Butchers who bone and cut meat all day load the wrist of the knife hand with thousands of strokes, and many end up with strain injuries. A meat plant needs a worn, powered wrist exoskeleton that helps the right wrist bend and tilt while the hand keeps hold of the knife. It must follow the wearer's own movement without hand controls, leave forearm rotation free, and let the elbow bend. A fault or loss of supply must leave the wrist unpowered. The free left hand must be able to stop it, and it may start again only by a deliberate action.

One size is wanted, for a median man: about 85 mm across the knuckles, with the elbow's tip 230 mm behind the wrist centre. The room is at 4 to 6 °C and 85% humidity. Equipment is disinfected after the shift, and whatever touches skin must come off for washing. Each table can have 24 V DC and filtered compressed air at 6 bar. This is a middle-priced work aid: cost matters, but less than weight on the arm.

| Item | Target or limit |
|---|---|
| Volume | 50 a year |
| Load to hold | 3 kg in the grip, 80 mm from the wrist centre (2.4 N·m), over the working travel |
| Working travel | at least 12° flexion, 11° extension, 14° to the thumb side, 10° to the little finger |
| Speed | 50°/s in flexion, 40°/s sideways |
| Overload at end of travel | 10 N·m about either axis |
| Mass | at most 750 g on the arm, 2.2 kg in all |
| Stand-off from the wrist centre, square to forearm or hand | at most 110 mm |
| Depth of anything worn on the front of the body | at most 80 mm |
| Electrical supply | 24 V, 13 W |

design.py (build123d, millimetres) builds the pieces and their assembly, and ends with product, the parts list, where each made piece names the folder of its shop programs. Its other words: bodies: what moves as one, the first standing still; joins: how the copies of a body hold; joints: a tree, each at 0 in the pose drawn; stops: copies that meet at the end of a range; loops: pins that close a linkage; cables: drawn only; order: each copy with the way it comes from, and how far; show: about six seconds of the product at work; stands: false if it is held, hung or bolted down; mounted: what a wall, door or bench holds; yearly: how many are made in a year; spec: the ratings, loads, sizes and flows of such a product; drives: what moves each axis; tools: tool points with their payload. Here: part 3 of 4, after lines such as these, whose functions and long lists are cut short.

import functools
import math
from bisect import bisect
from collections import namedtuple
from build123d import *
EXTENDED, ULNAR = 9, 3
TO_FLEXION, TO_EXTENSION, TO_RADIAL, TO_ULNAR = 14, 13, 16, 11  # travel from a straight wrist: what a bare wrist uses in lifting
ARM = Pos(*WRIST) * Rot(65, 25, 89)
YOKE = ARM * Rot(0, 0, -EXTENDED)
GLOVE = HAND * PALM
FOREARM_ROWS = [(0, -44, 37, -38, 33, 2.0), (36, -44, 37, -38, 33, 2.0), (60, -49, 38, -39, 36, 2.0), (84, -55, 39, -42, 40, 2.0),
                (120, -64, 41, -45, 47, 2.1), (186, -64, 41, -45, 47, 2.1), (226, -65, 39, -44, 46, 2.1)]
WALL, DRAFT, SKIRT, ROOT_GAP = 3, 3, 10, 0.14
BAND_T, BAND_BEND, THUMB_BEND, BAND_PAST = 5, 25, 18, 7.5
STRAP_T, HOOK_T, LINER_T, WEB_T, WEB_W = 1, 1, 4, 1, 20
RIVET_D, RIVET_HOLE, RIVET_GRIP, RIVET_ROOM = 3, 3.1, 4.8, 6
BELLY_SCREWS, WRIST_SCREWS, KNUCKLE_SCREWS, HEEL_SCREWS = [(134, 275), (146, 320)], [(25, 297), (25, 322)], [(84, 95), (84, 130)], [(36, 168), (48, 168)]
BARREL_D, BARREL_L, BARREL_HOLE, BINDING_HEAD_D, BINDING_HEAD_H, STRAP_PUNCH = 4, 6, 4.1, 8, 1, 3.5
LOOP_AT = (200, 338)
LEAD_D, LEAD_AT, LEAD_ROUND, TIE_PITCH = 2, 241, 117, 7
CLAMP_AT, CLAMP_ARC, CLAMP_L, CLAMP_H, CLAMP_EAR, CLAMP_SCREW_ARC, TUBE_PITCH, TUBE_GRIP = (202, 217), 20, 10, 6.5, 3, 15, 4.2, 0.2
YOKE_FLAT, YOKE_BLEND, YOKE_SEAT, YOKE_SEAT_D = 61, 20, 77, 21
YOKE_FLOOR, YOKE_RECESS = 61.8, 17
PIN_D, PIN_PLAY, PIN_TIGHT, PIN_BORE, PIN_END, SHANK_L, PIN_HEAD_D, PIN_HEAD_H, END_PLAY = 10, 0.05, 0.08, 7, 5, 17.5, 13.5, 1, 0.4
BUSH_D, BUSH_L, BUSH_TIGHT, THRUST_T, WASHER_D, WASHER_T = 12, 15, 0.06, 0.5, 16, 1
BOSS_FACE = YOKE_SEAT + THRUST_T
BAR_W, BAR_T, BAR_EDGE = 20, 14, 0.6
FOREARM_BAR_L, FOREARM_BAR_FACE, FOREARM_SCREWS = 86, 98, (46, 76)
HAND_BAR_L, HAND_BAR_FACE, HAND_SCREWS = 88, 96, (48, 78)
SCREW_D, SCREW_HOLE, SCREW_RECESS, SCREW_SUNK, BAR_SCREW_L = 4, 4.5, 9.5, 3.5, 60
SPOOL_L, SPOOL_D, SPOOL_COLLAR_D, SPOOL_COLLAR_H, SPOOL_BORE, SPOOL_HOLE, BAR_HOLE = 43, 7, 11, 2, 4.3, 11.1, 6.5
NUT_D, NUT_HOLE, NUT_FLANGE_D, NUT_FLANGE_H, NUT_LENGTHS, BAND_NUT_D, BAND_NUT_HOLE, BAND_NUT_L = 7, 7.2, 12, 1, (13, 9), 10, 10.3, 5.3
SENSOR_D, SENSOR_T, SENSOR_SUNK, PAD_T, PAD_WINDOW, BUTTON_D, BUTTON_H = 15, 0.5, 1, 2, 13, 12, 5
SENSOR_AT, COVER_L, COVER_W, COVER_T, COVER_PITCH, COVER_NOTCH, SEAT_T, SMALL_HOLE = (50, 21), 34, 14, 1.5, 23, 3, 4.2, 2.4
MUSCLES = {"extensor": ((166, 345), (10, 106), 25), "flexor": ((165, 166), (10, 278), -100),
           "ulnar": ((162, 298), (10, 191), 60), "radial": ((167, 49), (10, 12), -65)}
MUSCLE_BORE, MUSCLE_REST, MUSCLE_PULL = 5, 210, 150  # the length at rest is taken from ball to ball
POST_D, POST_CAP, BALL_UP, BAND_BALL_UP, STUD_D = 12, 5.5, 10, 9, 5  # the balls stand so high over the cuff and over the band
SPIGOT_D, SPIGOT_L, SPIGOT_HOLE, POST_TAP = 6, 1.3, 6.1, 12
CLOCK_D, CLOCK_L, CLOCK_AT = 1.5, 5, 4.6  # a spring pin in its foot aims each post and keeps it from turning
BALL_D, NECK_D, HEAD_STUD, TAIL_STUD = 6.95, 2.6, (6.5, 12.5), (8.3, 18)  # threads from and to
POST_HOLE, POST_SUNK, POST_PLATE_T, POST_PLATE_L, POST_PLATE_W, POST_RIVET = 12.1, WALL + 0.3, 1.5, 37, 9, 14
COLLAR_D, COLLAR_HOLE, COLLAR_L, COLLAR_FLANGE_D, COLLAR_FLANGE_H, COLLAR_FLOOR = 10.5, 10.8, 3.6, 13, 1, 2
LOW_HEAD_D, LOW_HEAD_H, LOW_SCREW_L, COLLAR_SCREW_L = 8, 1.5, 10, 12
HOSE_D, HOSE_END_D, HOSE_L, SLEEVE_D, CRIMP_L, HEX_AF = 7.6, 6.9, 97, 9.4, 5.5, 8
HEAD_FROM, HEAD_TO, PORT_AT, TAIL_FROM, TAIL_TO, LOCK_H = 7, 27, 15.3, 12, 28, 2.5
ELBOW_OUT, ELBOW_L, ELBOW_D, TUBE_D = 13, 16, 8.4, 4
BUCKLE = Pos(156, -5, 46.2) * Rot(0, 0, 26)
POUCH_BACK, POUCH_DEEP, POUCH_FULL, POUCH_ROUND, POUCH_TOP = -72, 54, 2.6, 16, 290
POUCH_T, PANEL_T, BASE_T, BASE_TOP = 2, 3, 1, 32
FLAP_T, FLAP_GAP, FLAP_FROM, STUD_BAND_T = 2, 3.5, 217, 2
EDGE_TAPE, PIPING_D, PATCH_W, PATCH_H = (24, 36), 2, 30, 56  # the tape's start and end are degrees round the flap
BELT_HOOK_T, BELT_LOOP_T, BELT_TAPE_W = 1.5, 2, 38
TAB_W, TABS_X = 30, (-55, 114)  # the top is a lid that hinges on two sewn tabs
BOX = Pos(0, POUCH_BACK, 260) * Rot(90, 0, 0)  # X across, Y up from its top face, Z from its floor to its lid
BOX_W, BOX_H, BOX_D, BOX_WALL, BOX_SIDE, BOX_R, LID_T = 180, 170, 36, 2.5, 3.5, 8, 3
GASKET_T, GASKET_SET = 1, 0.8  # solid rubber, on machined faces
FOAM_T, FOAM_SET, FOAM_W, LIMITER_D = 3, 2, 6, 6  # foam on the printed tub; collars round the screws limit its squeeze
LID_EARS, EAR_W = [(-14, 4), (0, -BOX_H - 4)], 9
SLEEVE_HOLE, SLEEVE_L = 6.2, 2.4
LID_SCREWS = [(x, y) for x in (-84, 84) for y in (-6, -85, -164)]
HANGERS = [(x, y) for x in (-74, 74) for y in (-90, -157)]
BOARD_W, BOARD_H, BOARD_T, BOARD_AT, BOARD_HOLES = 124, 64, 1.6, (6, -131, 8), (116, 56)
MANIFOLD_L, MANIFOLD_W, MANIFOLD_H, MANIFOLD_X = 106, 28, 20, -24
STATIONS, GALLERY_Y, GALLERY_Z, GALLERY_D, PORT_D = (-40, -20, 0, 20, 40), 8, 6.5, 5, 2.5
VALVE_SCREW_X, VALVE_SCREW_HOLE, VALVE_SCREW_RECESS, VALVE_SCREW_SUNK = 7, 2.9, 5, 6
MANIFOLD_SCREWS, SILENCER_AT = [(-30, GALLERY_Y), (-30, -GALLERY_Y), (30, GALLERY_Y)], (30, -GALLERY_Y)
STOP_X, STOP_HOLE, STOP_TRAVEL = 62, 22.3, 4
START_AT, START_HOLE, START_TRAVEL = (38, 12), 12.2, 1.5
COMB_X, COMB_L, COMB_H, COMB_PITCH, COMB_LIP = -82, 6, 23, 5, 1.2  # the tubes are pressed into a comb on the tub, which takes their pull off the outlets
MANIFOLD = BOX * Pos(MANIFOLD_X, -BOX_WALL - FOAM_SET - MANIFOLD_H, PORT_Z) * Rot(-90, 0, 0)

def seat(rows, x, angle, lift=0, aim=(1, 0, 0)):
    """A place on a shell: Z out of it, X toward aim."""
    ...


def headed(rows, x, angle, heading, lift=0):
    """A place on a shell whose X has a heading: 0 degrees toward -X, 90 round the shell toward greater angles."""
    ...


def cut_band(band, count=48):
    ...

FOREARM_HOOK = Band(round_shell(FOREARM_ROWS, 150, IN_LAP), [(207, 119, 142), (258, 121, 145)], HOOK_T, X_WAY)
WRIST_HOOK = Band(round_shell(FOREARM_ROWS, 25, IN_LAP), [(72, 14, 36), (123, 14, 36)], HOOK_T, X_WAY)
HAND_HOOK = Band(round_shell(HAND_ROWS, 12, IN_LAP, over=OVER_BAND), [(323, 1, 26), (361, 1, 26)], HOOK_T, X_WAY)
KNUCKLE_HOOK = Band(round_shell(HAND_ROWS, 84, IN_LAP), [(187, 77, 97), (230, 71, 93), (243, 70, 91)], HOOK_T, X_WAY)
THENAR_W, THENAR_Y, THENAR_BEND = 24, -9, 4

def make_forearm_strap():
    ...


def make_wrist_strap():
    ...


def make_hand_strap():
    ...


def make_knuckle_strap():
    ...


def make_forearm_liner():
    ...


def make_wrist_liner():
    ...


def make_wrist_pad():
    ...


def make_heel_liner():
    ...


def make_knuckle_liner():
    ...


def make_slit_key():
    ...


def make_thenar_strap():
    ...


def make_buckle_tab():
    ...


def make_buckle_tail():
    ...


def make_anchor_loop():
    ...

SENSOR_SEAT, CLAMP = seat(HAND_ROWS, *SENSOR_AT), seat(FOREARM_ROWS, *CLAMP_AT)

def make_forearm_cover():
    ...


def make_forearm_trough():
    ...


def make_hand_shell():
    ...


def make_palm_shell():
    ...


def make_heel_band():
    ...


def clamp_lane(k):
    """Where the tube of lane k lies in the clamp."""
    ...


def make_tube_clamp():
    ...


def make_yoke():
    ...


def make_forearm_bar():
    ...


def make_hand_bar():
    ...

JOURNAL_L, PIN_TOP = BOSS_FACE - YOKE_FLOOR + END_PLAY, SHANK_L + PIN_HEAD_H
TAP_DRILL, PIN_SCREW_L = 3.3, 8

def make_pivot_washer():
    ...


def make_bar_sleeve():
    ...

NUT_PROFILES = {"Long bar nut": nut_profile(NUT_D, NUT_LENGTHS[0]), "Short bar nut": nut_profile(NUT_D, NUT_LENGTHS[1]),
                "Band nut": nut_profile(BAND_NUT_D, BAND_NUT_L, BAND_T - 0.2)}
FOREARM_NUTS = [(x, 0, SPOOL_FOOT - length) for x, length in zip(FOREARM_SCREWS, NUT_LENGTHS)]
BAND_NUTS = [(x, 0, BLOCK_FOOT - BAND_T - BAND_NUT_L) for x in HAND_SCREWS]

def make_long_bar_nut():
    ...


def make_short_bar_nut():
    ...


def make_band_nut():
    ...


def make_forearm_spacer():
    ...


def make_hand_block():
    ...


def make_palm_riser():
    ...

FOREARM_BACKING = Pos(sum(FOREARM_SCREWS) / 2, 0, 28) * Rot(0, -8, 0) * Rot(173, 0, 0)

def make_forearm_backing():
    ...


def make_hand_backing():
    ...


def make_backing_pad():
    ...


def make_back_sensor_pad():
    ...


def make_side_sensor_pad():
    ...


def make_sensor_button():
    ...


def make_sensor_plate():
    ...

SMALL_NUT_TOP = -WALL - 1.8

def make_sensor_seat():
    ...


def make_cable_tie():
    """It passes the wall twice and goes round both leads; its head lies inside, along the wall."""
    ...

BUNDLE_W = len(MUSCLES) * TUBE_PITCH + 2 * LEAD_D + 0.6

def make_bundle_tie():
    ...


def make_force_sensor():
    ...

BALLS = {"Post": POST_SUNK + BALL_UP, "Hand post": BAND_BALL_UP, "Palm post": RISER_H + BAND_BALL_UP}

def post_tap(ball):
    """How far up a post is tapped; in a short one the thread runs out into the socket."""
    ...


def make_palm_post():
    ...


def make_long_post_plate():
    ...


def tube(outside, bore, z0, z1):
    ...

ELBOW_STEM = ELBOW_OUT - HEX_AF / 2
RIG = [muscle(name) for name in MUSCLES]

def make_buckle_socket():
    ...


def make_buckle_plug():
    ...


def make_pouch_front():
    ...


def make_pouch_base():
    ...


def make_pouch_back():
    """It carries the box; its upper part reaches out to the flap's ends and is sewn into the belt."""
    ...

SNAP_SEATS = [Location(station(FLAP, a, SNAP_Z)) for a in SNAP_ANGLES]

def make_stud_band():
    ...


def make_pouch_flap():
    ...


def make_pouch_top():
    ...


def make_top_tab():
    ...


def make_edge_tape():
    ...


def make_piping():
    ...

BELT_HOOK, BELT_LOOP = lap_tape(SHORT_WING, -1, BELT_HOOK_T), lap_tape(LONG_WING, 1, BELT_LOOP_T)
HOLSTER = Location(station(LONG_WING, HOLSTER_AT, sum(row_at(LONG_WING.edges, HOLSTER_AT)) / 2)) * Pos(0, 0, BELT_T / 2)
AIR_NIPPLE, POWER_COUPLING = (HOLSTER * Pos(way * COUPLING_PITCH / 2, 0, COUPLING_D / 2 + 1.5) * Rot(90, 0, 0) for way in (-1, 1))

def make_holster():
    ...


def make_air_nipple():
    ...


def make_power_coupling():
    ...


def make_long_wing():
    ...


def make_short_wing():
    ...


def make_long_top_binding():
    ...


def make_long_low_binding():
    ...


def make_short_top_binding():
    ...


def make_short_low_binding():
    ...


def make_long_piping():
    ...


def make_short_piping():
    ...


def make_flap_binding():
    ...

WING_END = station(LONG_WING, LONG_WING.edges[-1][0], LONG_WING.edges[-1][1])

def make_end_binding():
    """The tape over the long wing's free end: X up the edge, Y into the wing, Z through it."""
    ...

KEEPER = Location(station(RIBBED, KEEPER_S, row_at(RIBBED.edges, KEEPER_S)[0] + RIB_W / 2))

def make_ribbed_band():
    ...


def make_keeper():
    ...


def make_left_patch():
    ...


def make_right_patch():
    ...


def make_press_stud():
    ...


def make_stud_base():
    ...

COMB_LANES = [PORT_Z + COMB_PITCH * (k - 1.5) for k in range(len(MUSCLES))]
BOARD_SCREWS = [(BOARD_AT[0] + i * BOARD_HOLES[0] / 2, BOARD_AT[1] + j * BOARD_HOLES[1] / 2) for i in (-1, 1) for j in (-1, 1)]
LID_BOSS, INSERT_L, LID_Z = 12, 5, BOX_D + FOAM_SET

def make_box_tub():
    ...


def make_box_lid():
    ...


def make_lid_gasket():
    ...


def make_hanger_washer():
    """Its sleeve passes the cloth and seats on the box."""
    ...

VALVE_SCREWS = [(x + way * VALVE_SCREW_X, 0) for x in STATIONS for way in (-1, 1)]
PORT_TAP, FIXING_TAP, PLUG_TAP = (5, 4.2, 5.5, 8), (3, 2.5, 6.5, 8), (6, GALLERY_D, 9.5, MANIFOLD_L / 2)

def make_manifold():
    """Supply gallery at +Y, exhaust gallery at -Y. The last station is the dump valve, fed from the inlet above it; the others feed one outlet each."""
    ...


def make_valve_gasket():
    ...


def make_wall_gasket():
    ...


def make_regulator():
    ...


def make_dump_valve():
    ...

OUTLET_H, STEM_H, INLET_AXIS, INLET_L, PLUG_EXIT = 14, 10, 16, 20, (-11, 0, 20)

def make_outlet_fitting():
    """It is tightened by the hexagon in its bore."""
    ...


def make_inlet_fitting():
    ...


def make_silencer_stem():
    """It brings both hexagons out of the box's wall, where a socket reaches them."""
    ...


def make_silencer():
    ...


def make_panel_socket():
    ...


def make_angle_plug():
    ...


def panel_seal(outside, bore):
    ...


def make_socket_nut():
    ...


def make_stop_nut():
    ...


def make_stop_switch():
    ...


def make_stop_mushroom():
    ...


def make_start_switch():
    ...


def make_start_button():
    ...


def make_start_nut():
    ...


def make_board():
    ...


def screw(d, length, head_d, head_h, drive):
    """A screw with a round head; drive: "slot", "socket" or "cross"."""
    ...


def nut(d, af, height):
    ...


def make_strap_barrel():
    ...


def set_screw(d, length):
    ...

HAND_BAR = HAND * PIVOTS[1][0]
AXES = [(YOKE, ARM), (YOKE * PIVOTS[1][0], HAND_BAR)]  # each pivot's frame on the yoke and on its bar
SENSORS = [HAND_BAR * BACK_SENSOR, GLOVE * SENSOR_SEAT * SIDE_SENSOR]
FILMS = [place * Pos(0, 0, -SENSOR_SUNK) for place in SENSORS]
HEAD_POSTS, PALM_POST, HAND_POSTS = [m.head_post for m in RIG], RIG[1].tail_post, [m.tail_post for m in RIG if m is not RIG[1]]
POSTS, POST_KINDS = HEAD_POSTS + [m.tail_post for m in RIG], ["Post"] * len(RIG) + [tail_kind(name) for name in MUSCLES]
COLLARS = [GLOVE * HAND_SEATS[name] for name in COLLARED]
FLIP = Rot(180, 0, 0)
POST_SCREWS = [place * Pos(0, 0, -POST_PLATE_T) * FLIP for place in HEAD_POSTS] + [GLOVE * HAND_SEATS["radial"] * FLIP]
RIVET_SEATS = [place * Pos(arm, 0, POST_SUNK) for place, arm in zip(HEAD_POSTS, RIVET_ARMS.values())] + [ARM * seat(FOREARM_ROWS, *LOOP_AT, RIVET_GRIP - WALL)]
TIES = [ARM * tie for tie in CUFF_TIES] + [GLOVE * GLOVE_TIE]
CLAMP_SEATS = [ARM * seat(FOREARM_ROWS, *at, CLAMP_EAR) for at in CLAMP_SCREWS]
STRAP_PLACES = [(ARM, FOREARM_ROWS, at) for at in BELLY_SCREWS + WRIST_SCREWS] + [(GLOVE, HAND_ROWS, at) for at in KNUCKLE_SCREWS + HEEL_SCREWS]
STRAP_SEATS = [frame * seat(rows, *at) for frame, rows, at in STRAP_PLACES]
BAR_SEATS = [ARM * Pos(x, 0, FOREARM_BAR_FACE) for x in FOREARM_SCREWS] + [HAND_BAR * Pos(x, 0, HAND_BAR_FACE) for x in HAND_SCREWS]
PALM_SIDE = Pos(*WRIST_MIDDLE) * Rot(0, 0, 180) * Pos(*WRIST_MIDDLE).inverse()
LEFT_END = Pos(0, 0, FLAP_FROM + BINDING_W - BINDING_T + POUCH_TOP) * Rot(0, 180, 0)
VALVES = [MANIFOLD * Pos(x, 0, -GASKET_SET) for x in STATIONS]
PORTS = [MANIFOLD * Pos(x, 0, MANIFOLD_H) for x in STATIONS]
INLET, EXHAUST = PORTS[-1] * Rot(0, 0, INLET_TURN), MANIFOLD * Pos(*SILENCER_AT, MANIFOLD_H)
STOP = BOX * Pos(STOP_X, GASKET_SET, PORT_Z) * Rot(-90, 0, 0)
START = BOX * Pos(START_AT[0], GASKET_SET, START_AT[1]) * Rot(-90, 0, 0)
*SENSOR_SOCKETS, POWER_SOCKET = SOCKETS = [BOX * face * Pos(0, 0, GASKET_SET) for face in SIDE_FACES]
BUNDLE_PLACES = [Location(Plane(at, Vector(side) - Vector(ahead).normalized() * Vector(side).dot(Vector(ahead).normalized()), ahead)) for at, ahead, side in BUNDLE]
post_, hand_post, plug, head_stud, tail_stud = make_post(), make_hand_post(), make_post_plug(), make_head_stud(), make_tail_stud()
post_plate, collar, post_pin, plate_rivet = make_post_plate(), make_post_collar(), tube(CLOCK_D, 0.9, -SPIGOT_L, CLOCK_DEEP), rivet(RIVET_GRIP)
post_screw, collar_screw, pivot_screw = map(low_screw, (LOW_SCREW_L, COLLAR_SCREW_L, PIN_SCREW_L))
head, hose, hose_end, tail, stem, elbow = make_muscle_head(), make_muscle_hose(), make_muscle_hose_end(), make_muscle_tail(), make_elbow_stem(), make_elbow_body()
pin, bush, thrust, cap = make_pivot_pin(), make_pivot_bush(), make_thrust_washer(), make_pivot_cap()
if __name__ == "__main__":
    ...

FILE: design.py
    sensor, button, wrist_pad, regulator, outlet = make_force_sensor(), make_sensor_button(), make_wrist_pad(), make_regulator(), make_outlet_fitting()
    socket_nut, stud, stud_base, edge_tape = make_socket_nut(), make_press_stud(), make_stud_base(), make_edge_tape()
    bar_screw, bar_sleeve, band_nut = screw(SCREW_D, BAR_SCREW_L, 8, 2.4, "slot"), make_bar_sleeve(), make_band_nut()
    cable_tie, bundle_tie, panel_socket, angle_plug = make_cable_tie(), make_bundle_tie(), make_panel_socket(), make_angle_plug()
    barrel, strap_screw, thin_nut = make_strap_barrel(), screw(3, 5, BINDING_HEAD_D, 1.4, "slot"), nut(5, 8, LOCK_H)
    m2_screw, m2_nut, valve_screw = screw(2, 8, 4, 1.6, "cross"), nut(2, 4, 1.6), screw(2.5, 20, 4.5, 2.5, "socket")
    m3_screw, board_screw, hanger_screw = screw(3, 8, 5.6, 2.4, "cross"), screw(3, 6, 5.6, 2.4, "cross"), screw(4, 10, 7.6, 2.2, "socket")
    m3_insert, m4_insert, m4_washer = tube(4, 3, -INSERT_L, 0), tube(5, 4, -6, 0), make_hanger_washer()
    pivot_washer, gallery_plug, top_tab = make_pivot_washer(), set_screw(6, 8), make_top_tab()
    assembly = Compound(children=[
        ARM * make_forearm_trough(),  # Forearm trough-1
        ARM * make_forearm_cover(),  # Forearm cover-1
        ARM * make_slit_key(),  # Slit key-1
        ARM * make_forearm_spacer(),  # Forearm spacer-1
        ARM * make_forearm_backing(),  # Forearm backing-1
        ARM * make_forearm_bar(),  # Forearm bar-1
        ARM * make_forearm_strap(),  # Forearm strap-1
        ARM * cut_band(FOREARM_HOOK, 12),  # Forearm hook tape-1
        ARM * make_wrist_strap(),  # Wrist strap-1
        ARM * cut_band(WRIST_HOOK, 12),  # Wrist hook tape-1
        ARM * make_forearm_liner(),  # Forearm liner-1
        ARM * make_wrist_liner(),  # Wrist liner-1
        *[place * wrist_pad for place in (ARM, ARM * PALM_SIDE)],  # Wrist pad
        ARM * BUCKLE * make_buckle_tab(),  # Buckle tab-1
        ARM * BUCKLE * make_buckle_socket(),  # Buckle socket-1
        ARM * BUCKLE * make_buckle_plug(),  # Buckle plug-1
        ARM * BUCKLE * make_buckle_tail(),  # Buckle tail-1
        ARM * seat(FOREARM_ROWS, *LOOP_AT) * make_anchor_loop(),  # Anchor loop-1
        *[place * plate_rivet for place in RIVET_SEATS],  # Rivet
        ARM * make_tube_clamp(),  # Tube clamp-1
        *[place * Pos(0, 0, -BARREL_L) * barrel for place in STRAP_SEATS],  # Strap barrel
        *[place * Pos(0, 0, -BARREL_L - 0.15) * barrel for place in CLAMP_SEATS],  # Strap barrel

        *[place * Pos(0, 0, (STRAP_T - 0.2) * (at not in HEEL_SCREWS)) * strap_screw for place, (*_, at) in zip(STRAP_SEATS, STRAP_PLACES)],  # Strap screw
        *[place * strap_screw for place in CLAMP_SEATS],  # Strap screw
        *[place * cable_tie for place in TIES],  # Cable tie
        YOKE * make_yoke(),  # Yoke-1
        *[on_yoke * Pos(0, 0, (YOKE_FLOOR + YOKE_SEAT) / 2) * bush for on_yoke, _ in AXES],  # Pivot bush
        *[on_bar * Pos(0, 0, BOSS_FACE) * pin for _, on_bar in AXES],  # Pivot pin
        *[on_bar * Pos(0, 0, BOSS_FACE - THRUST_T) * thrust for _, on_bar in AXES],  # Thrust washer
        *[on_bar * Pos(0, 0, BOSS_FACE - JOURNAL_L - WASHER_T) * pivot_washer for _, on_bar in AXES],  # Pivot washer
        *[on_bar * Pos(0, 0, BOSS_FACE - JOURNAL_L - WASHER_T) * FLIP * pivot_screw for _, on_bar in AXES],  # Pivot screw
        *[on_bar * Pos(0, 0, face) * cap for (_, on_bar), face in zip(AXES, (FOREARM_BAR_FACE, HAND_BAR_FACE))],  # Pivot cap
        HAND_BAR * make_hand_bar(),  # Hand bar-1
        HAND_BAR * make_hand_block(),  # Hand block-1
        HAND_BAR * make_hand_backing(),  # Hand backing-1
        *[place * Pos(0, 0, -SCREW_SUNK) * Rot(0, 0, turn) * bar_screw for place, turn in zip(BAR_SEATS, (0, -45, 0, 0))],  # Bar screw
        *[place * Pos(0, 0, -BAR_T - SPOOL_L) * bar_sleeve for place in BAR_SEATS],  # Bar sleeve
        ARM * Pos(*FOREARM_NUTS[0]) * make_long_bar_nut(),  # Long bar nut-1
        ARM * Pos(*FOREARM_NUTS[1]) * make_short_bar_nut(),  # Short bar nut-1
        *[HAND_BAR * Pos(*at) * band_nut for at in BAND_NUTS],  # Band nut
        ARM * FOREARM_BACKING * make_backing_pad(),  # Backing pad-1
        GLOVE * make_hand_shell(),  # Hand shell-1
        GLOVE * make_palm_shell(),  # Palm shell-1
        GLOVE * make_heel_band(),  # Heel band-1
        COLLARS[1] * Pos(0, 0, BAND_T) * make_palm_riser(),  # Palm riser-1
        GLOVE * make_hand_strap(),  # Hand strap-1
        GLOVE * cut_band(HAND_HOOK, 12),  # Hand hook tape-1
        GLOVE * make_knuckle_strap(),  # Knuckle strap-1
        GLOVE * cut_band(KNUCKLE_HOOK, 12),  # Knuckle hook tape-1
        GLOVE * Pos(0, THENAR_Y, 0) * make_thenar_strap(),  # Thenar strap-1
        GLOVE * make_heel_liner(),  # Heel liner-1
        GLOVE * make_knuckle_liner(),  # Knuckle liner-1
        GLOVE * SENSOR_SEAT * make_sensor_plate(),  # Sensor plate-1
        GLOVE * SENSOR_SEAT * make_sensor_seat(),  # Sensor seat-1
        *[GLOVE * SENSOR_SEAT * Pos(way * COVER_PITCH / 2, 0, COVER_T) * m2_screw for way in (-1, 1)],  # Sensor screw
        *[GLOVE * SENSOR_SEAT * Pos(way * COVER_PITCH / 2, 0, SMALL_NUT_TOP - 1.6) * Rot(0, 0, 30) * m2_nut for way in (-1, 1)],  # Sensor nut
        *[place * sensor for place in FILMS],  # Force sensor
        *[place * Pos(0, 0, SENSOR_T) * button for place in FILMS],  # Sensor button
        SENSORS[0] * make_back_sensor_pad(),  # Back sensor pad-1
        SENSORS[1] * make_side_sensor_pad(),  # Side sensor pad-1
        *[place * post_ for place in HEAD_POSTS],  # Post
        *[place * hand_post for place in HAND_POSTS],  # Hand post
        PALM_POST * make_palm_post(),  # Palm post-1
        *[place * Pos(CLOCK_AT, 0, 0) * post_pin for place in POSTS],  # Post pin
        *[m.head_post * Pos(0, 0, -POST_PLATE_T) * post_plate for m in RIG if m is not RIG[1]],  # Post plate
        RIG[1].head_post * Pos(0, 0, -POST_PLATE_T) * make_long_post_plate(),  # Long post plate-1
        *[place * collar for place in COLLARS],  # Post collar
        *[place * post_screw for place in POST_SCREWS],  # Post screw
        *[place * Pos(0, 0, -COLLAR_FLOOR) * FLIP * collar_screw for place in COLLARS],  # Collar screw
        *[place * Pos(0, 0, BALLS[kind]) * Rot(0, -90, 0) * plug for place, kind in zip(POSTS, POST_KINDS)],  # Post plug
        *[m.head * head_stud for m in RIG],  # Head stud
        *[m.head * head for m in RIG],  # Muscle head
        *[m.head * hose for m in RIG],  # Muscle hose
        *[m.tail * hose_end for m in RIG],  # Muscle hose end
        *[m.tail * tail for m in RIG],  # Muscle tail
        *[m.tail * tail_stud for m in RIG],  # Tail stud
        *[m.tail * Pos(0, 0, TAIL_FROM - LOCK_H) * thin_nut for m in RIG],  # Lock nut
        *[m.port * stem for m in RIG],  # Elbow stem
        *[m.port * elbow for m in RIG],  # Elbow body
        Pos(0, 0, 0) * make_pouch_front(),  # Pouch front-1
        Pos(0, 0, 0) * make_pouch_base(),  # Pouch base-1
        Pos(0, 0, 0) * make_stud_band(),  # Stud band-1
        Pos(0, POUCH_BACK + PANEL_T, 0) * Rot(90, 0, 0) * make_pouch_back(),  # Pouch back-1
        Pos(0, 0, POUCH_TOP) * make_pouch_top(),  # Pouch top-1
        *[Pos(x, POUCH_BACK + PANEL_T, POUCH_TOP + FLAP_T) * Rot(0, 0, 90) * top_tab for x in TABS_X],  # Top tab
        Pos(0, 0, 0) * make_pouch_flap(),  # Pouch flap-1
        Pos(0, 0, 0) * make_flap_binding(),  # Flap binding-1
        Pos(0, 0, 0) * make_piping(),  # Piping-1
        *[place * edge_tape for place in (Pos(0, 0, 0), LEFT_END)],  # Edge tape
        *[place * stud for place in SNAP_SEATS],  # Press stud
        *[place * stud_base for place in SNAP_SEATS],  # Stud base
        Pos(0, 0, 0) * make_long_wing(),  # Long wing-1
        Pos(0, 0, 0) * make_short_wing(),  # Short wing-1
        Pos(0, 0, 0) * make_long_top_binding(),  # Long top binding-1
        Pos(0, 0, 0) * make_long_low_binding(),  # Long low binding-1
        Pos(0, 0, 0) * make_short_top_binding(),  # Short top binding-1
        Pos(0, 0, 0) * make_short_low_binding(),  # Short low binding-1
        Pos(0, 0, 0) * make_long_piping(),  # Long piping-1
        Pos(0, 0, 0) * make_short_piping(),  # Short piping-1
        Location(WING_END) * make_end_binding(),  # End binding-1
        Pos(0, 0, 0) * make_ribbed_band(),  # Ribbed band-1
        KEEPER * make_keeper(),  # Keeper-1
        Pos(0, 0, 0) * make_left_patch(),  # Left patch-1
        Pos(0, 0, 0) * make_right_patch(),  # Right patch-1
        Pos(0, 0, 0) * cut_band(BELT_HOOK, 12),  # Belt hook tape-1
        Pos(0, 0, 0) * cut_band(BELT_LOOP, 12),  # Belt loop tape-1
        HOLSTER * make_holster(),  # Holster-1
        AIR_NIPPLE * make_air_nipple(),  # Air nipple-1
        POWER_COUPLING * make_power_coupling(),  # Power coupling-1
        BOX * make_box_tub(),  # Box tub-1
        BOX * Pos(0, 0, LID_Z - FOAM_T) * make_lid_gasket(),  # Lid gasket-1
        BOX * Pos(0, 0, LID_Z) * make_box_lid(),  # Box lid-1
        *[BOX * Pos(x, y, LID_Z) * m3_insert for x, y in LID_SCREWS + LID_EARS],  # Insert
        *[BOX * Pos(x, y, BOARD_AT[2]) * m3_insert for x, y in BOARD_SCREWS],  # Insert
        *[BOX * Pos(x, y, LID_Z + LID_T) * m3_screw for x, y in LID_SCREWS + LID_EARS],  # Lid screw
        *[MANIFOLD * Pos(x, y, MANIFOLD_H + FOAM_SET + BOX_WALL) * screw(3, 10, 5.6, 2.4, "cross") for x, y in MANIFOLD_SCREWS],  # Manifold screw
        *[BOX * Pos(x, y, 0) * Rot(180, 0, 0) * m4_insert for x, y in HANGERS],  # Hanger insert
        *[BOX * Pos(x, y, 0) * Rot(180, 0, 0) * m4_washer for x, y in HANGERS],  # Hanger washer
        *[BOX * Pos(x, y, -SLEEVE_L - 1) * Rot(180, 0, 0) * hanger_screw for x, y in HANGERS],  # Hanger screw
        BOX * Pos(*BOARD_AT) * make_board(),  # Board-1
        *[BOX * Pos(x, y, BOARD_AT[2] + BOARD_T) * board_screw for x, y in BOARD_SCREWS],  # Board screw
        MANIFOLD * make_manifold(),  # Manifold-1
        MANIFOLD * Pos(0, 0, -(GASKET_T + GASKET_SET) / 2) * make_valve_gasket(),  # Valve gasket-1
        MANIFOLD * Pos(0, 0, MANIFOLD_H - (FOAM_T - FOAM_SET) / 2) * make_wall_gasket(),  # Wall gasket-1
        *[MANIFOLD * Pos(way * MANIFOLD_L / 2, y, GALLERY_Z) * Rot(0, way * 90, 0) * gallery_plug for way in (-1, 1) for y in (GALLERY_Y, -GALLERY_Y)],  # Gallery plug
        *[place * regulator for place in VALVES[:-1]],  # Regulator
        VALVES[-1] * make_dump_valve(),  # Dump valve-1
        *[MANIFOLD * Pos(x, y, MANIFOLD_H - VALVE_SCREW_SUNK) * valve_screw for x, y in VALVE_SCREWS],  # Valve screw
        *[place * outlet for place in PORTS[:-1]],  # Outlet fitting
        INLET * make_inlet_fitting(),  # Inlet fitting-1
        EXHAUST * make_silencer_stem(),  # Silencer stem-1
        EXHAUST * Pos(0, 0, STEM_H) * make_silencer(),  # Silencer-1
        *[place * panel_socket for place in SENSOR_SOCKETS],  # Sensor socket
        POWER_SOCKET * panel_socket,  # Power socket-1
        *[place * panel_seal(11, 8) for place in SOCKETS],  # Socket seal
        STOP * panel_seal(28, 22),  # Stop seal-1
        *[place * Pos(0, 0, -GASKET_SET - BOX_SIDE - 2.5) * socket_nut for place in SOCKETS],  # Socket nut
        *[place * angle_plug for place in SENSOR_SOCKETS],  # Sensor plug
        POWER_SOCKET * angle_plug,  # Power plug-1
        STOP * make_stop_switch(),  # Stop switch-1
        STOP * make_stop_mushroom(),  # Stop mushroom-1
        STOP * Pos(0, 0, -GASKET_SET - BOX_WALL - 5) * Rot(0, 0, 30) * make_stop_nut(),  # Stop nut-1
        START * panel_seal(15, 12),  # Start seal-1
        START * make_start_switch(),  # Start switch-1
        START * make_start_button(),  # Start button-1
        START * Pos(0, 0, -GASKET_SET - BOX_WALL - 2.5) * Rot(0, 0, 30) * make_start_nut(),  # Start nut-1
        *[place * bundle_tie for place in BUNDLE_PLACES[2::2]],  # Bundle tie
    ])


# ================================================================ product
def made(name, material, finish, **more):
    return {name: {"folder": name.lower().replace(" ", "_"), "material": material, "finish": finish, **more}}


def bought(name, what, finish, material=None, grams=None, **more):
    return {name: {"bought": what, "finish": finish, **({"material": material} if material else {}), **({"grams": grams} if grams else {}), **more}}


def thread(male, d, pitch, start, end):
    point = lambda p: list(p) if isinstance(p, tuple) else [0, 0, p]
    return {"male": male, "d": d, "pitch": pitch, "from": point(start), "to": point(end)}


def copies(name, *numbers):
    return [f"{name}-{n}" for n in numbers]


def spot(place, *at):
    return list((place * Pos(*(at or (0, 0, 0)))).position)


def way(place, *along):
    return list(Vector(spot(place, *(along or (0, 0, 1)))) - place.position)


WHITE, CREAM, BEIGE, CLOTH, BLACK, BLUE = "#e9e6de plastic", "#e3dfc6 plastic", "#c4bb98 plastic", "#e4dfd3 plastic", "#1b1b1b rubber", "#1592d4 plastic"
MUSCLE = f"pneumatic muscle actuator, {MUSCLE_BORE} mm bore, {MUSCLE_REST} mm at rest, {MUSCLE_PULL} N at 6 bar"
ELBOW, SIDE_RELEASE, E_STOP = "push-in elbow M3 for 4 mm tube", "side-release buckle for 20 mm webbing", "latching emergency stop switch 22 mm, 1 NC, 24 V 3 A"
TAPE, STRAPS = "binding tape 25 mm, by the metre", ("Forearm", "Wrist", "Hand", "Knuckle")
STAINLESS, ALUMINIUM, POM = "stainless steel 303", "aluminium 6061-T6", "acetal (POM)"
SNAP, LOW_SCREW, M5_STEM = "press stud 10 mm", "ultra-low head socket screw M4x{} A2, head 8 x 1.5", thread(True, 5, 0.8, 0, -4)
M8_PINS = [("Power", "3 pins, IP67, 24 V DC 4 A"), ("Sensor", "4 pins, IP67, 30 V 4 A")]
START_KEY = "lit push button 12 mm, momentary, 1 NO, 24 V 1 A, green LED 24 V, IP67"
FLANGE_THREADS = [thread(False, 2.5, 0.45, (x, 0, 0), (x, 0, -6)) for x in (-VALVE_SCREW_X, VALVE_SCREW_X)]
MANIFOLD_THREADS = ([thread(False, 5, 0.8, (x, y, MANIFOLD_H), (x, y, MANIFOLD_H - PORT_TAP[2])) for x, y in [(x, 0) for x in STATIONS] + [SILENCER_AT]]
                    + [thread(False, 3, 0.5, (x, y, MANIFOLD_H), (x, y, MANIFOLD_H - FIXING_TAP[2])) for x, y in MANIFOLD_SCREWS]
                    + [thread(False, 6, 1, (s * MANIFOLD_L / 2, y, GALLERY_Z), (s * (MANIFOLD_L / 2 - PLUG_TAP[2]), y, GALLERY_Z)) for s in (-1, 1) for y in (GALLERY_Y, -GALLERY_Y)])
PIECES = [
    *[made(n, "PP", WHITE) for n in ("Forearm trough", "Forearm cover", "Slit key", "Hand shell", "Palm shell", "Palm riser")],
    *[made(n, "PP", "#dedfdc plastic") for n in ("Forearm spacer", "Hand block")],
    *[made(n, "PA6-GF30", BEIGE) for n in ("Forearm bar", "Hand bar")],
    made("Yoke", "PA6-GF30", CREAM),
    made("Heel band", ALUMINIUM, "#e9e6de paint"),
    *[made(n, "PA12", WHITE) for n in ("Forearm backing", "Hand backing", "Sensor plate", "Sensor seat", "Tube clamp")],
    *[made(n, "fabric", CLOTH) for n in ("Forearm strap", "Wrist strap", "Hand strap", "Knuckle strap", "Thenar strap", "Buckle tab", "Buckle tail", "Anchor loop")],
    *[made(n, "foam", "#d8d0b8 plastic") for n in ("Forearm liner", "Wrist liner", "Wrist pad", "Heel liner", "Knuckle liner", "Backing pad")],
    *[made(n, "rubber NBR", "#d8d0b8 plastic") for n in ("Back sensor pad", "Side sensor pad")],  # food grade, 60 Shore A
    made("Sensor button", "foam", "#d8d0b8 plastic"),  # skinned urethane foam, 10 N at half its height
    *[made(n, "stainless spring steel 301", "stainless steel") for n in ("Pivot washer", "Post plate", "Long post plate")],
    made("Thrust washer", POM, "white plastic"),
    made("Pivot cap", POM, "white plastic"),
    made("Post plug", POM, "#9a9a96 plastic"),
    made("Pivot pin", "stainless steel 420", "stainless steel", threads=[thread(False, SCREW_D, 0.7, -JOURNAL_L, PIN_END - JOURNAL_L)]),
    *[made(n, ALUMINIUM, "aluminium", threads=[thread(False, SCREW_D, 0.7, -SPIGOT_L, post_tap(ball))]) for n, ball in BALLS.items()],
    *[made(n, ALUMINIUM, "aluminium", threads=[thread(False, SCREW_D, 0.7, -NUT_FLANGE_H, profile[0][1])]) for n, profile in NUT_PROFILES.items()],
    *[made(n, ALUMINIUM, "aluminium") for n in ("Post collar", "Bar sleeve")],
    made("Head stud", STAINLESS, "stainless steel", threads=[thread(True, STUD_D, 0.8, *HEAD_STUD)]),
    made("Tail stud", STAINLESS, "stainless steel", threads=[thread(True, STUD_D, 0.8, *TAIL_STUD)]),
    *[made(n, "fabric", BLACK) for n in ("Pouch front", "Pouch base", "Pouch back", "Pouch top", "Pouch flap", "Stud band", "Top tab", "Holster")],
    *[made(n, "foam", BLACK) for n in ("Long wing", "Short wing")],  # bought as a laminate with cloth on both faces
    made("Box tub", "PA12", "dark grey plastic"),
    made("Box lid", POM, "black plastic"),
    *[made(n, "foam", "black rubber") for n in ("Lid gasket", "Wall gasket")],  # closed-cell
    made("Valve gasket", "rubber NBR", "black rubber"),
    made("Manifold", ALUMINIUM, "aluminium", threads=MANIFOLD_THREADS),
    made("Board", "FR4", "green"),
    bought("Muscle head", MUSCLE, "nickel", "aluminium", 4, threads=[thread(False, STUD_D, 0.8, HEAD_FROM, HEAD_FROM + 6.2), thread(False, 3, 0.5, (HEX_AF / 2, 0, PORT_AT), (1.5, 0, PORT_AT))]),
    bought("Muscle hose", MUSCLE, "black rubber", "rubber", 2),
    bought("Muscle hose end", MUSCLE, "black rubber", "rubber", 2),
    bought("Muscle tail", MUSCLE, "nickel", "aluminium", 3, threads=[thread(False, STUD_D, 0.8, TAIL_FROM, TAIL_FROM + 9)]),
    bought("Elbow stem", ELBOW, "nickel", "brass", 1.3, threads=[thread(True, 3, 0.5, 0, -2.4)]),
    bought("Elbow body", ELBOW, "black plastic", "PBT", 1),
    bought("Buckle socket", SIDE_RELEASE, CREAM, POM, 5),
    bought("Buckle plug", SIDE_RELEASE, CREAM, POM, 3),
    bought("Force sensor", "piezo-resistive force sensor 15 mm, 0 to 20 N, sealed film", "#30302c plastic", "PET", 0.3),
    bought("Pivot bush", f"wrapped plain bearing {PIN_D} x {BUSH_D} x {BUSH_L}, PTFE-lined stainless steel, runs dry", "stainless steel", "stainless steel 316", 3.6),
    bought("Post pin", f"slotted spring pin ISO 8752 {CLOCK_D} x {CLOCK_L} A2", "stainless steel", "stainless steel 304"),
    *[bought(n, TAPE, BLUE, "fabric") for n in ("Flap binding", "Long top binding", "Long low binding", "Short top binding", "Short low binding", "End binding")],
    bought("Ribbed band", "ribbed elastic webbing 48 mm, by the metre", "#242424 rubber", "fabric"),
    bought("Keeper", "strap loop for 50 mm webbing", "black plastic", POM, 5),
    *[bought(n, SNAP, "nickel", "brass") for n in ("Press stud", "Stud base")],
    *[bought(n, "piping 2 mm, by the metre", "#8c8c8a plastic", "fabric") for n in ("Piping", "Long piping", "Short piping")],
    bought("Edge tape", "webbing 16 mm, by the metre", "#262626 rubber", "fabric"),
    *[bought(n, f"webbing {PATCH_W} mm, by the metre", "#262626 rubber", "fabric") for n in ("Left patch", "Right patch")],
    *[bought(f"{n} hook tape", "sew-on hook tape 25 mm, by the metre", CLOTH, "fabric") for n in STRAPS],
    *[bought(f"Belt {n} tape", f"sew-on {n} tape {BELT_TAPE_W} mm, by the metre", BLACK, "fabric") for n in ("hook", "loop")],
    bought("Strap barrel", f"binding post M3, barrel {BARREL_D} x {BARREL_L}, head {BINDING_HEAD_D}", "aluminium", "aluminium", threads=[thread(False, 3, 0.5, -BINDING_HEAD_H, BARREL_L)]),
    bought("Strap screw", f"slotted binding screw M3x5, head {BINDING_HEAD_D}", "aluminium", "aluminium", threads=[thread(True, 3, 0.5, 0, -5)]),
    bought("Regulator", "proportional pressure regulator 0 to 6 bar, 24 V 2 W, set point 0 to 5 V, vents when unpowered", "#3a3d40 plastic", "PPS", 60, threads=FLANGE_THREADS),
    bought("Dump valve", "3/2 solenoid valve, normally closed, 24 V 2 W, 8 bar", "#3a3d40 plastic", "PPS", 45, threads=FLANGE_THREADS),
    bought("Outlet fitting", "push-in fitting M5 for 4 mm tube, with sealing ring", "nickel", "brass", 3.5, threads=[M5_STEM]),
    bought("Inlet fitting", "long swivel push-in elbow M5 for 6 mm tube, with sealing ring", "nickel", "brass", 7, threads=[M5_STEM]),
    bought("Silencer stem", "extension M5 x 10, with sealing ring", "nickel", "brass", 4, threads=[M5_STEM, thread(False, 5, 0.8, STEM_H, STEM_H - 5.5)]),
    bought("Silencer", "sintered silencer M5, with sealing ring", "bronze", "bronze", 2.5, threads=[M5_STEM]),
    bought("Air nipple", "quick-release nipple DN 5 for 6 mm tube, for a self-sealing safety coupling", "nickel", "brass", 12),
    bought("Power coupling", "snap-in cable connector 8 mm, 3 pins, IP65, 24 V DC 3 A", "black plastic", "TPU", 5),
    *[bought(f"{n} socket", f"keyed panel connector M8, {pins}", "nickel", "brass", 5, threads=[thread(True, 8, 1, 0, -10), thread(True, 8, 1, 2.5, 8)]) for n, pins in M8_PINS],
    *[bought(f"{n} plug", f"keyed angle plug M8, {pins}", "black plastic", "TPU", 5, threads=[thread(False, 8, 1, 3, 8)]) for n, pins in M8_PINS],
    bought("Socket nut", "panel nut M8x1", "nickel", "brass", 0.8, threads=[thread(False, 8, 1, 0, 2.5)]),
    bought("Socket seal", "flat sealing washer 8 x 11 x 1", "black rubber", "rubber NBR"),
    bought("Stop seal", "flat sealing washer 22 x 28 x 1", "black rubber", "rubber NBR"),
    bought("Stop switch", E_STOP, "#e2c21c plastic", "PA6", 26, threads=[thread(True, 22, 1, 0, -14)]),
    bought("Stop mushroom", E_STOP, "#c0281e plastic", "PA6", 7),
    bought("Stop nut", "panel nut M22x1", "black plastic", "PA6", 1.5, threads=[thread(False, 22, 1, 0, 5)]),
    bought("Start seal", "flat sealing washer 12 x 15 x 1", "black rubber", "rubber NBR"),
    bought("Start switch", START_KEY, "stainless steel", "stainless steel 304", 7, threads=[thread(True, 12, 0.75, 0, -12)]),
    bought("Start button", START_KEY, "#2f9e44 plastic", "PC", 0.3),
    bought("Start nut", "panel nut M12x0.75", "nickel", "brass", 1.2, threads=[thread(False, 12, 0.75, 0, 2.5)]),
    bought("Bar screw", f"slotted pan head screw DIN 85 M4x{BAR_SCREW_L} A2", "stainless steel", "stainless steel 304", threads=[thread(True, 4, 0.7, 38 - BAR_SCREW_L, -BAR_SCREW_L)]),
    *[bought(n, LOW_SCREW.format(length), "stainless steel", "stainless steel 304", threads=[thread(True, 4, 0.7, 0, -length)])
      for n, length in (("Post screw", LOW_SCREW_L), ("Collar screw", COLLAR_SCREW_L), ("Pivot screw", PIN_SCREW_L))],
    bought("Hanger washer", "shoulder washer for M4, 12 mm flange, 6 x 2.4 mm sleeve", "black plastic", "PA6"),
    bought("Cable tie", "cable tie 2.5 mm", "white plastic", "PA6", flexible=True),
    bought("Bundle tie", "cable tie 2.5 mm", "black plastic", "PA6", flexible=True),
    *[bought(n, what, "stainless steel") for n, what in {
        "Lock nut": "ISO4035 M5", "Sensor screw": "ISO7045 M2x8", "Sensor nut": "ISO4032 M2", "Lid screw": "ISO7045 M3x8", "Manifold screw": "ISO7045 M3x10",
        "Board screw": "ISO7045 M3x6", "Hanger screw": "ISO7380 M4x10",
        "Valve screw": "ISO4762 M2.5x20", "Gallery plug": "ISO4026 M6x8"}.items()],
    bought("Rivet", f"RIVET {RIVET_D}x{RIVET_GRIP}", "aluminium"),
    bought("Insert", f"INSERT M3x{INSERT_L}", "brass"),
    bought("Hanger insert", "INSERT M4x6", "brass"),
]

NAMES = list(MUSCLES)
TAIL_POSTS = ["Hand post-1", "Palm post-1", "Hand post-2", "Hand post-3"]
BODIES = {"forearm": [], "yoke": ["Yoke-1", "Pivot bush-1", "Pivot bush-2"],
          "hand": [f"{n}-1" for n in ("Hand bar", "Hand block", "Hand backing", "Hand shell", "Palm shell", "Heel band", "Palm riser", "Hand strap", "Knuckle strap", "Thenar strap",
                                      "Hand hook tape", "Knuckle hook tape", "Heel liner", "Knuckle liner", "Sensor plate", "Sensor seat", "Back sensor pad", "Side sensor pad")]
          + [f"{n}-2" for n in ("Pivot pin", "Thrust washer", "Pivot washer", "Pivot screw", "Pivot cap")]
          + [c for n in ("Sensor screw", "Sensor nut", "Force sensor", "Sensor button", "Band nut") for c in copies(n, 1, 2)]
          + copies("Bar screw", 3, 4) + copies("Bar sleeve", 3, 4) + TAIL_POSTS + copies("Post collar", 1, 2, 3) + copies("Collar screw", 1, 2, 3) + ["Post screw-5", "Cable tie-3"]
          + [c for n in ("Strap barrel", "Strap screw", "Post pin", "Post plug") for c in copies(n, 5, 6, 7, 8)],
          "stop button": ["Stop mushroom-1"], "start button": ["Start button-1"]}
for k, name in enumerate(NAMES, 1):
    BODIES[f"{name} head"] = [f"{n}-{k}" for n in ("Head stud", "Muscle head", "Muscle hose", "Elbow stem", "Elbow body")]
    BODIES[f"{name} tail"] = [f"{n}-{k}" for n in ("Tail stud", "Muscle tail", "Muscle hose end", "Lock nut")]

# Between the lugs' stops, corners included, each muscle's balls stay 178 to 210 mm apart, and it clears yoke and cuff.
JOINTS = [{"name": "flexion", "type": "hinge", "on": "forearm", "moves": "yoke", "at": spot(ARM, 0, 0, YOKE_SEAT - BUSH_L / 2), "axis": way(ARM), "range": [EXTENDED - TO_EXTENSION, EXTENDED + TO_FLEXION]},
          {"name": "deviation", "type": "hinge", "on": "yoke", "moves": "hand", "at": spot(HAND_BAR, 0, 0, YOKE_SEAT - BUSH_L / 2), "axis": way(HAND_BAR), "range": [ULNAR - TO_ULNAR, ULNAR + TO_RADIAL]},
          {"name": "stop", "type": "slide", "on": "forearm", "moves": "stop button", "at": spot(STOP), "axis": way(STOP, 0, 0, -1), "range": [0, STOP_TRAVEL],
           "holds_by": ["Stop switch-1", "Stop mushroom-1"]},
          {"name": "start", "type": "slide", "on": "forearm", "moves": "start button", "at": spot(START), "axis": way(START, 0, 0, -1), "range": [0, START_TRAVEL],
           "holds_by": ["Start switch-1", "Start button-1"]}]
for name, m in zip(NAMES, RIG):
    JOINTS += [{"name": f"{name} swing", "type": "ball", "on": "forearm", "moves": f"{name} head", "at": spot(m.head), "axis": way(m.head)},
               {"name": f"{name} stroke", "type": "slide", "on": f"{name} head", "moves": f"{name} tail", "at": spot(m.head, 0, 0, HEAD_TO + HOSE_L), "axis": way(m.head, 0, 0, -1)}]


def put(names, place=None, along=(0, 0, 1), travel=30, **more):
    names = [names] if isinstance(names, str) else names
    return {"put": names, **({"from": way(place, *along), "travel": travel} if place else {}), **more}


def laid(name, how="wound"):
    # Straps are wound on; liners, wings and bindings are limp too, but are rolled in, laid round or folded over
    return {"put": [f"{name}-1"], "in_place": how}


def group(name, *parts):
    return {"group": name, "steps": list(parts)}


WORLD, BACK, IN = Location(), (-1, 0, 0), (0, 0, -1)
ALL_POSTS = dict(enumerate(zip(copies("Post", 1, 2, 3, 4) + TAIL_POSTS, POSTS), 1))
POST_PLATES = dict(enumerate(["Post plate-1", "Long post plate-1", "Post plate-2", "Post plate-3"], 1))
POST_FIXINGS = dict(enumerate(copies("Post screw", 1, 2, 3, 4) + copies("Collar screw", 1, 2, 3) + ["Post screw-5"], 1))

def fit_post(n):
    """Its plate is riveted in, or its collar put through the shell; the post, with its pin, is then screwed on from inside."""
    name, place = ALL_POSTS[n]
    under = [put(POST_PLATES[n], place, IN, 14), put(f"Rivet-{n}", place, travel=10)] if n <= 4 else [put(f"Post collar-{n - 4}", place, IN, 14)] * (n < 8)
    riser = [put("Palm riser-1", place, IN)] * (name == "Palm post-1")
    return [*under, group(f"post {n}", put(name), put(f"Post pin-{n}", place, IN, 10), *riser), put(f"@post {n}", place, travel=15), put(POST_FIXINGS[n], place, IN, 16)]


def fit_posts(*numbers):
    return [step for n in numbers for step in fit_post(n)]


def fit_sensor(k, pad):
    return [put(name, SENSORS[k - 1]) for name in (f"Force sensor-{k}", f"Sensor button-{k}", f"{pad} sensor pad-1")]


def tied(name, *numbers):
    return [{"put": [copy], "in_place": "tied"} for copy in copies(name, *numbers)]


def fit_straps(names, *numbers):
    """Liners, the barrels through them from inside, then the straps with their tapes and screws."""
    return [*[laid(f"{name} liner".replace("Hand", "Heel")) for name in names], *[put(f"Strap barrel-{n}", STRAP_SEATS[n - 1], IN, 10) for n in numbers],
            *[laid(f"{name} {layer}") for name in names for layer in ("strap", "hook tape")], *[put(f"Strap screw-{n}", STRAP_SEATS[n - 1], travel=10) for n in numbers]]


def fit_bar(k, bar):
    place = AXES[k - 1][1]
    return [group(bar, put(f"{bar}-1"), put(f"Pivot pin-{k}", place, travel=36), put(f"Pivot cap-{k}", place, travel=10), put(f"Thrust washer-{k}", place, IN, 20)),
            put(f"Pivot bush-{k}", place, IN, 22), put(f"@{bar}", place), *[put(f"Pivot {n}-{k}", place, IN, 15) for n in ("washer", "screw")]]


def fit_stud(name, place, end):
    """A ball stud goes in straight along the post's bore, and then swings to the muscle's line."""
    bore, line = Vector(way(place, 1, 0, 0)), Vector(way(end))
    return put(name, place, BACK, 26, turn={"at": spot(end), "axis": list(line.cross(bore).normalized()), "angle": line.get_angle(bore)})


def fit_muscle(k):
    """The muscle is screwed onto its head stud; the radial one is threaded in under the yoke."""
    name, m = NAMES[k - 1], RIG[k - 1]
    path = [way(m.head, 0, 0, 240)] if name == "radial" else [way(m.head, 0, 0, 8), way(m.head_post, 0, 0, 40)]
    return [group(name, put([f"Muscle {n}-{k}" for n in ("head", "hose", "hose end", "tail")]), put(f"Lock nut-{k}", m.tail, IN, 10)),
            {"put": [f"@{name}"], "path": path}, put([f"Elbow stem-{k}", f"Elbow body-{k}"], m.port, travel=15)]


# While the hand shell is offered, the muscles are held short; the tail studs are then screwed into them.
SHORTENED = {f"{n}-{k}": way(m.tail, 0, 0, 18) for k, m in enumerate(RIG, 1) for n in ("Muscle tail", "Muscle hose end", "Lock nut")}


def fit_studs(end, *numbers):
    return [fit_stud(f"{end.title()} stud-{k}", getattr(RIG[k - 1], f"{end}_post"), getattr(RIG[k - 1], end)) for k in numbers]


ORDER = [
    group("cover", put("Forearm cover-1"), put("Slit key-1", ARM, IN), *fit_posts(2, 4), *fit_studs("head", 2, 4)),
    group("forearm backing", put("Forearm backing-1"), put(["Long bar nut-1", "Short bar nut-1"], ARM, IN, 20), put("Backing pad-1", ARM * FOREARM_BACKING)),
    group("gimbal", put("Yoke-1"), *fit_bar(1, "Forearm bar"), *fit_bar(2, "Hand bar")),
    group("hand backing", put("Hand backing-1"), put(copies("Band nut", 1, 2), HAND_BAR, IN, 16), *fit_sensor(1, "Back")),
    group("side sensor", put("Sensor seat-1"), put(copies("Sensor nut", 1, 2), SENSORS[1]), *fit_sensor(2, "Side")),
    group("hand", put("Hand shell-1"), put("Palm shell-1", GLOVE, IN), put("Heel band-1", GLOVE, BACK, 75), *fit_posts(5, 6, 7, 8), *fit_studs("tail", 1, 2, 3, 4),
          {"put": ["@hand backing"], "path": [way(GLOVE, 0, 0, -18), way(GLOVE, 80, 0, 0)]},
          put("@side sensor", SENSORS[1], travel=12), put("Sensor plate-1", GLOVE * SENSOR_SEAT), put(copies("Sensor screw", 1, 2), GLOVE * SENSOR_SEAT), *tied("Cable tie", 3),
          *fit_straps(STRAPS[2:], 5, 6, 7, 8), laid("Thenar strap"), put("Hand block-1", HAND_BAR), put(copies("Bar sleeve", 3, 4), HAND_BAR, travel=50)),
    group("valve block", put("Manifold-1"), put(copies("Gallery plug", 1, 2), MANIFOLD, BACK, 12), put(copies("Gallery plug", 3, 4), MANIFOLD, (1, 0, 0), 12),
          put("Valve gasket-1", MANIFOLD, IN), put(copies("Regulator", 1, 2, 3, 4) + ["Dump valve-1"], MANIFOLD, IN),
          put(copies("Valve screw", *range(1, 11)), MANIFOLD), put("Wall gasket-1", MANIFOLD)),
    group("box", put("Box tub-1"), put(copies("Insert", *range(1, 13)), BOX, travel=40), put(copies("Hanger insert", 1, 2, 3, 4), BOX, IN),
          {"put": ["@valve block"], "path": [way(BOX, 0, -4, 0), way(BOX, 0, 0, 40)]}, put(copies("Manifold screw", 1, 2, 3), MANIFOLD),
          put(copies("Outlet fitting", 1, 2, 3, 4) + ["Silencer stem-1"], MANIFOLD), put("Silencer-1", MANIFOLD), put("Inlet fitting-1", MANIFOLD),
          *[step for k, (place, name) in enumerate(zip(SOCKETS, ("Sensor {}-1", "Sensor {}-2", "Power {}-1")), 1)
            for step in (put(f"Socket seal-{k}", place), put(name.format("socket"), place), put(f"Socket nut-{k}", place, IN, 16), put(name.format("plug"), place))],
          put("Start seal-1", START), put(["Start switch-1", "Start button-1"], START), put("Start nut-1", START, IN, 24),
          put("Stop seal-1", STOP), put(["Stop switch-1", "Stop mushroom-1"], STOP, travel=50), put("Stop nut-1", STOP, IN, 42),
          put("Board-1", BOX, travel=40), put(copies("Board screw", 1, 2, 3, 4), BOX, travel=40), put("Lid gasket-1", BOX), put("Box lid-1", BOX),
          put(copies("Lid screw", *range(1, 9)), BOX)),
    group("flap", put("Pouch flap-1"), laid("Flap binding"), laid("Piping"), *[put(f"Edge tape-{k}", WORLD, (x, -1, 0)) for k, x in ((1, -1), (2, 1))],
          laid("Stud band"), *[put([f"Press stud-{k}", f"Stud base-{k}"], place) for k, place in enumerate(SNAP_SEATS, 1)]),
    group("belt", put("Pouch front-1"), put("Pouch base-1", WORLD, (0, -1, -1), 80), put("Pouch back-1", WORLD, (0, 1, 0)), put("@flap", WORLD, (0, -1, 0), 70),
          *map(laid, ("Long wing", "Long top binding", "Long low binding", "Long piping", "End binding", "Belt loop tape",
                      "Short wing", "Short top binding", "Short low binding", "Short piping", "Belt hook tape")),
          put("Keeper-1", KEEPER), laid("Ribbed band", "threaded"), laid("Left patch"), laid("Right patch"), put(["Air nipple-1", "Power coupling-1"], HOLSTER), put("Holster-1", HOLSTER),
          put("@box", WORLD, travel=220), put(copies("Hanger washer", 1, 2, 3, 4), BOX, IN), put(copies("Hanger screw", 1, 2, 3, 4), BOX, IN),
          put("Pouch top-1", WORLD), put(copies("Top tab", 1, 2), WORLD, (0, 1, 1))),
    put("Forearm trough-1"), *fit_posts(1, 3), *fit_studs("head", 1, 3), put("Anchor loop-1", ARM * seat(FOREARM_ROWS, *LOOP_AT)), put("Rivet-5", RIVET_SEATS[4]),
    put("@cover", ARM, travel=60), {"put": ["@forearm backing"], "path": [way(ARM, 0, 0, -30), way(ARM, 220, 0, 0)]},
    *fit_straps(STRAPS[:2], 1, 2, 3, 4), put("Wrist pad-1", ARM, (0, -1, 0), 15), put("Wrist pad-2", ARM, (0, 1, 0), 15),
    *tied("Cable tie", 1, 2), laid("Buckle tab", "threaded"), put(["Buckle socket-1", "Buckle plug-1"], ARM), laid("Buckle tail", "threaded"),
    put("Forearm spacer-1", ARM), put(copies("Bar sleeve", 1, 2), ARM, travel=50), put("@gimbal", ARM, travel=120), put(copies("Bar screw", 1, 2), ARM, travel=70),
    *[step for k in (1, 2, 3, 4) for step in fit_muscle(k)],
    put("@hand", HAND_BAR, IN, 150, aside=SHORTENED), put(copies("Bar screw", 3, 4), HAND_BAR, travel=70),
    *[put(f"Post plug-{n}", place, BACK, 8) for n, (_, place) in ALL_POSTS.items()],
    put("@belt", WORLD, (0, 1, 0), 100), put("Tube clamp-1", ARM * CLAMP, travel=10),
    *[step for n, place in enumerate(CLAMP_SEATS, 9) for step in (put(f"Strap barrel-{n}", place, IN, 10), put(f"Strap screw-{n}", place, travel=10))],
    *tied("Bundle tie", 1, 2, 3, 4),
]

pairs = lambda how, *names: [[a if a[-1].isdigit() else f"{a}-1", b if b[-1].isdigit() else f"{b}-1", how] for a, b in names]
BAR_NUTS = ["Long bar nut-1", "Short bar nut-1", *copies("Band nut", 1, 2)]
JOINS = [
    *pairs("weld", ("Forearm cover", "Forearm trough"), ("Slit key", "Forearm cover"), ("Palm shell", "Hand shell")),  # hot-air welds, from both faces
    *pairs("press", *[(f"Pivot bush-{k}", "Yoke") for k in (1, 2)], *[(f"Post plug-{n}", name) for n, (name, _) in ALL_POSTS.items()], ("Palm riser", "Palm post"),
           *[(f"Post pin-{n}", name) for n, (name, _) in ALL_POSTS.items()],
           *[(f"Pivot pin-{k}", c) for k, bar in ((1, "Forearm bar"), (2, "Hand bar")) for c in (bar, f"Pivot cap-{k}")], *zip(BAR_NUTS, 2 * ["Forearm backing"] + 2 * ["Hand backing"]),
           *[(c, "Box tub") for c in copies("Insert", *range(1, 13)) + copies("Hanger insert", 1, 2, 3, 4)]),  # the knurled inserts are pressed in hot
    # Threadlocker on the screws of bars, posts and pivots and on the head studs; sealant on the gallery plugs.
    *pairs("glue", *[(name, POST_FIXINGS[n]) for n, (name, _) in ALL_POSTS.items()], *[(f"Head stud-{k}", f"Muscle head-{k}") for k in (1, 2, 3, 4)],
           *zip(copies("Bar screw", 1, 2, 3, 4), BAR_NUTS),
           *[(f"Pivot screw-{k}", f"Pivot pin-{k}") for k in (1, 2)], *[(f"Gallery plug-{k}", "Manifold") for k in (1, 2, 3, 4)]),
    # Sensors, buttons and pads are self-adhesive.
    *pairs("glue", ("Force sensor-1", "Hand backing"), ("Force sensor-2", "Sensor seat"), ("Side sensor pad", "Sensor seat"), ("Back sensor pad", "Hand backing"),
           *[(f"Sensor button-{k}", f"Force sensor-{k}") for k in (1, 2)], ("Backing pad", "Forearm backing"), ("Wrist pad-1", "Wrist liner"), ("Wrist pad-2", "Wrist liner")),
    *pairs("sew", ("Buckle tab", "Forearm strap"), ("Thenar strap", "Hand strap"), ("Thenar strap", "Knuckle strap"), *[(f"{n} hook tape", f"{n} strap") for n in STRAPS]),
    # Wings, flap and the pouch's back are sewn into one belt.
    *pairs("sew", ("Pouch back", "Pouch flap"), ("Long wing", "Pouch flap"), ("Short wing", "Pouch flap"), ("Pouch back", "Pouch front"), ("Pouch base", "Pouch front"), ("Stud band", "Pouch front"),
           *[(f"Top tab-{k}", panel) for k in (1, 2) for panel in ("Pouch top", "Pouch back")], ("Flap binding", "Pouch flap"), ("Piping", "Flap binding"),
           ("Edge tape-1", "Pouch flap"), ("Edge tape-2", "Pouch flap"),
           *[("Ribbed band", under) for under in ("Pouch flap", "Long wing", "Short wing", "Left patch", "Right patch")],
           *[(n, "Long wing") for n in ("Long top binding", "Long low binding", "Long piping", "End binding", "Belt loop tape", "Holster")],
           *[(n, "Short wing") for n in ("Short top binding", "Short low binding", "Short piping", "Belt hook tape")]),
    *pairs("tie", *zip(copies("Cable tie", 1, 2, 3), ("Forearm trough", "Forearm trough", "Hand shell"))),
    # The webbing is led round the buckle's bars and sewn back on itself; the keeper is tacked to the band
    *pairs("sew", ("Buckle tab", "Buckle socket"), ("Buckle tail", "Buckle plug"), ("Ribbed band", "Keeper")),
    *pairs("crimp", *[(f"{half}-{k}", cloth) for k in (1, 2) for half, cloth in (("Press stud", "Pouch flap"), ("Stud base", "Stud band"))],
           *[(f"{a}-{k}", f"{b}-{k}") for k in (1, 2, 3, 4) for a, b in (("Muscle hose", "Muscle head"), ("Muscle hose end", "Muscle tail"), ("Elbow stem", "Elbow body"))]),
]


def lead(d, finish, *points):
    """A tube or cable through (body, frame, point, direction) entries."""
    return {"d": d, "finish": finish, "through": [[body, spot(place, *at), way(place, *ahead)] for body, place, at, ahead in points]}


def in_bundle(offset):
    return [("forearm", place, (offset - BUNDLE_W / 2, 0, 0), (0, 0, 1)) for place in BUNDLE_PLACES]


def along_shell(body, frame, rows, places, side=0):
    """Entries from rows of x, angle, heading and lift."""
    return [(body, frame * headed(rows, *at), (0, side, 0), (1, 0, 0)) for at in places]


# Each tube's lane in bundle and clamp, and its way round the cuff from the clamp to its muscle.
TUBE_WAYS = {"extensor": (2, [(182, 238, 88, 3), (181, 280, 90, 3), (180, 322, 85, 17)]),
             "flexor": (0, [(182, 194, -75, 7)]),
             "ulnar": (1, [(179, 234, 85, 6), (177, 270, 85, 15)]),
             "radial": (3, [(184, 243, 90, 7), (185.5, 285, 90, 3), (185.5, 330, 90, 2.5), (185, 375, 90, 3), (182, 402, 82, 13)])}


def air_tube(k):
    """From its outlet through the comb, the bundle and the clamp."""
    name, m = NAMES[k], RIG[k]
    lane, round_cuff = TUBE_WAYS[name]
    ends = lambda length: (length / 2 + 1, -length / 2 - 1)
    over_outlets = [("forearm", BOX, (MANIFOLD_X + STATIONS[k] - 16, COMB_H, COMB_LANES[lane]), BACK)] * (k > 0)
    return lead(TUBE_D, "#1450c8 plastic", ("forearm", PORTS[k], (0, 0, OUTLET_H), (0, 0, 1)), *over_outlets,
                *[("forearm", BOX, (COMB_X + x, COMB_H, COMB_LANES[lane]), BACK) for x in ends(COMB_L)], *in_bundle((lane + 0.55) * TUBE_PITCH),
                *[("forearm", ARM * clamp_lane(lane), (x, 0, 0), BACK) for x in ends(CLAMP_L)],
                *along_shell("forearm", ARM, FOREARM_ROWS, round_cuff), (f"{name} head", m.port, (ELBOW_L, 0, ELBOW_STEM), BACK))


# The leads hug the wall: along the gap in the forearm liner, round its front edge, and under the backing plate and the wrist liner.
# They cross the wrist in a bow of slack, and follow the hand shell's thumb edge to its tie.
ON_WALL = -WALL - LEAD_D / 2 - 0.15
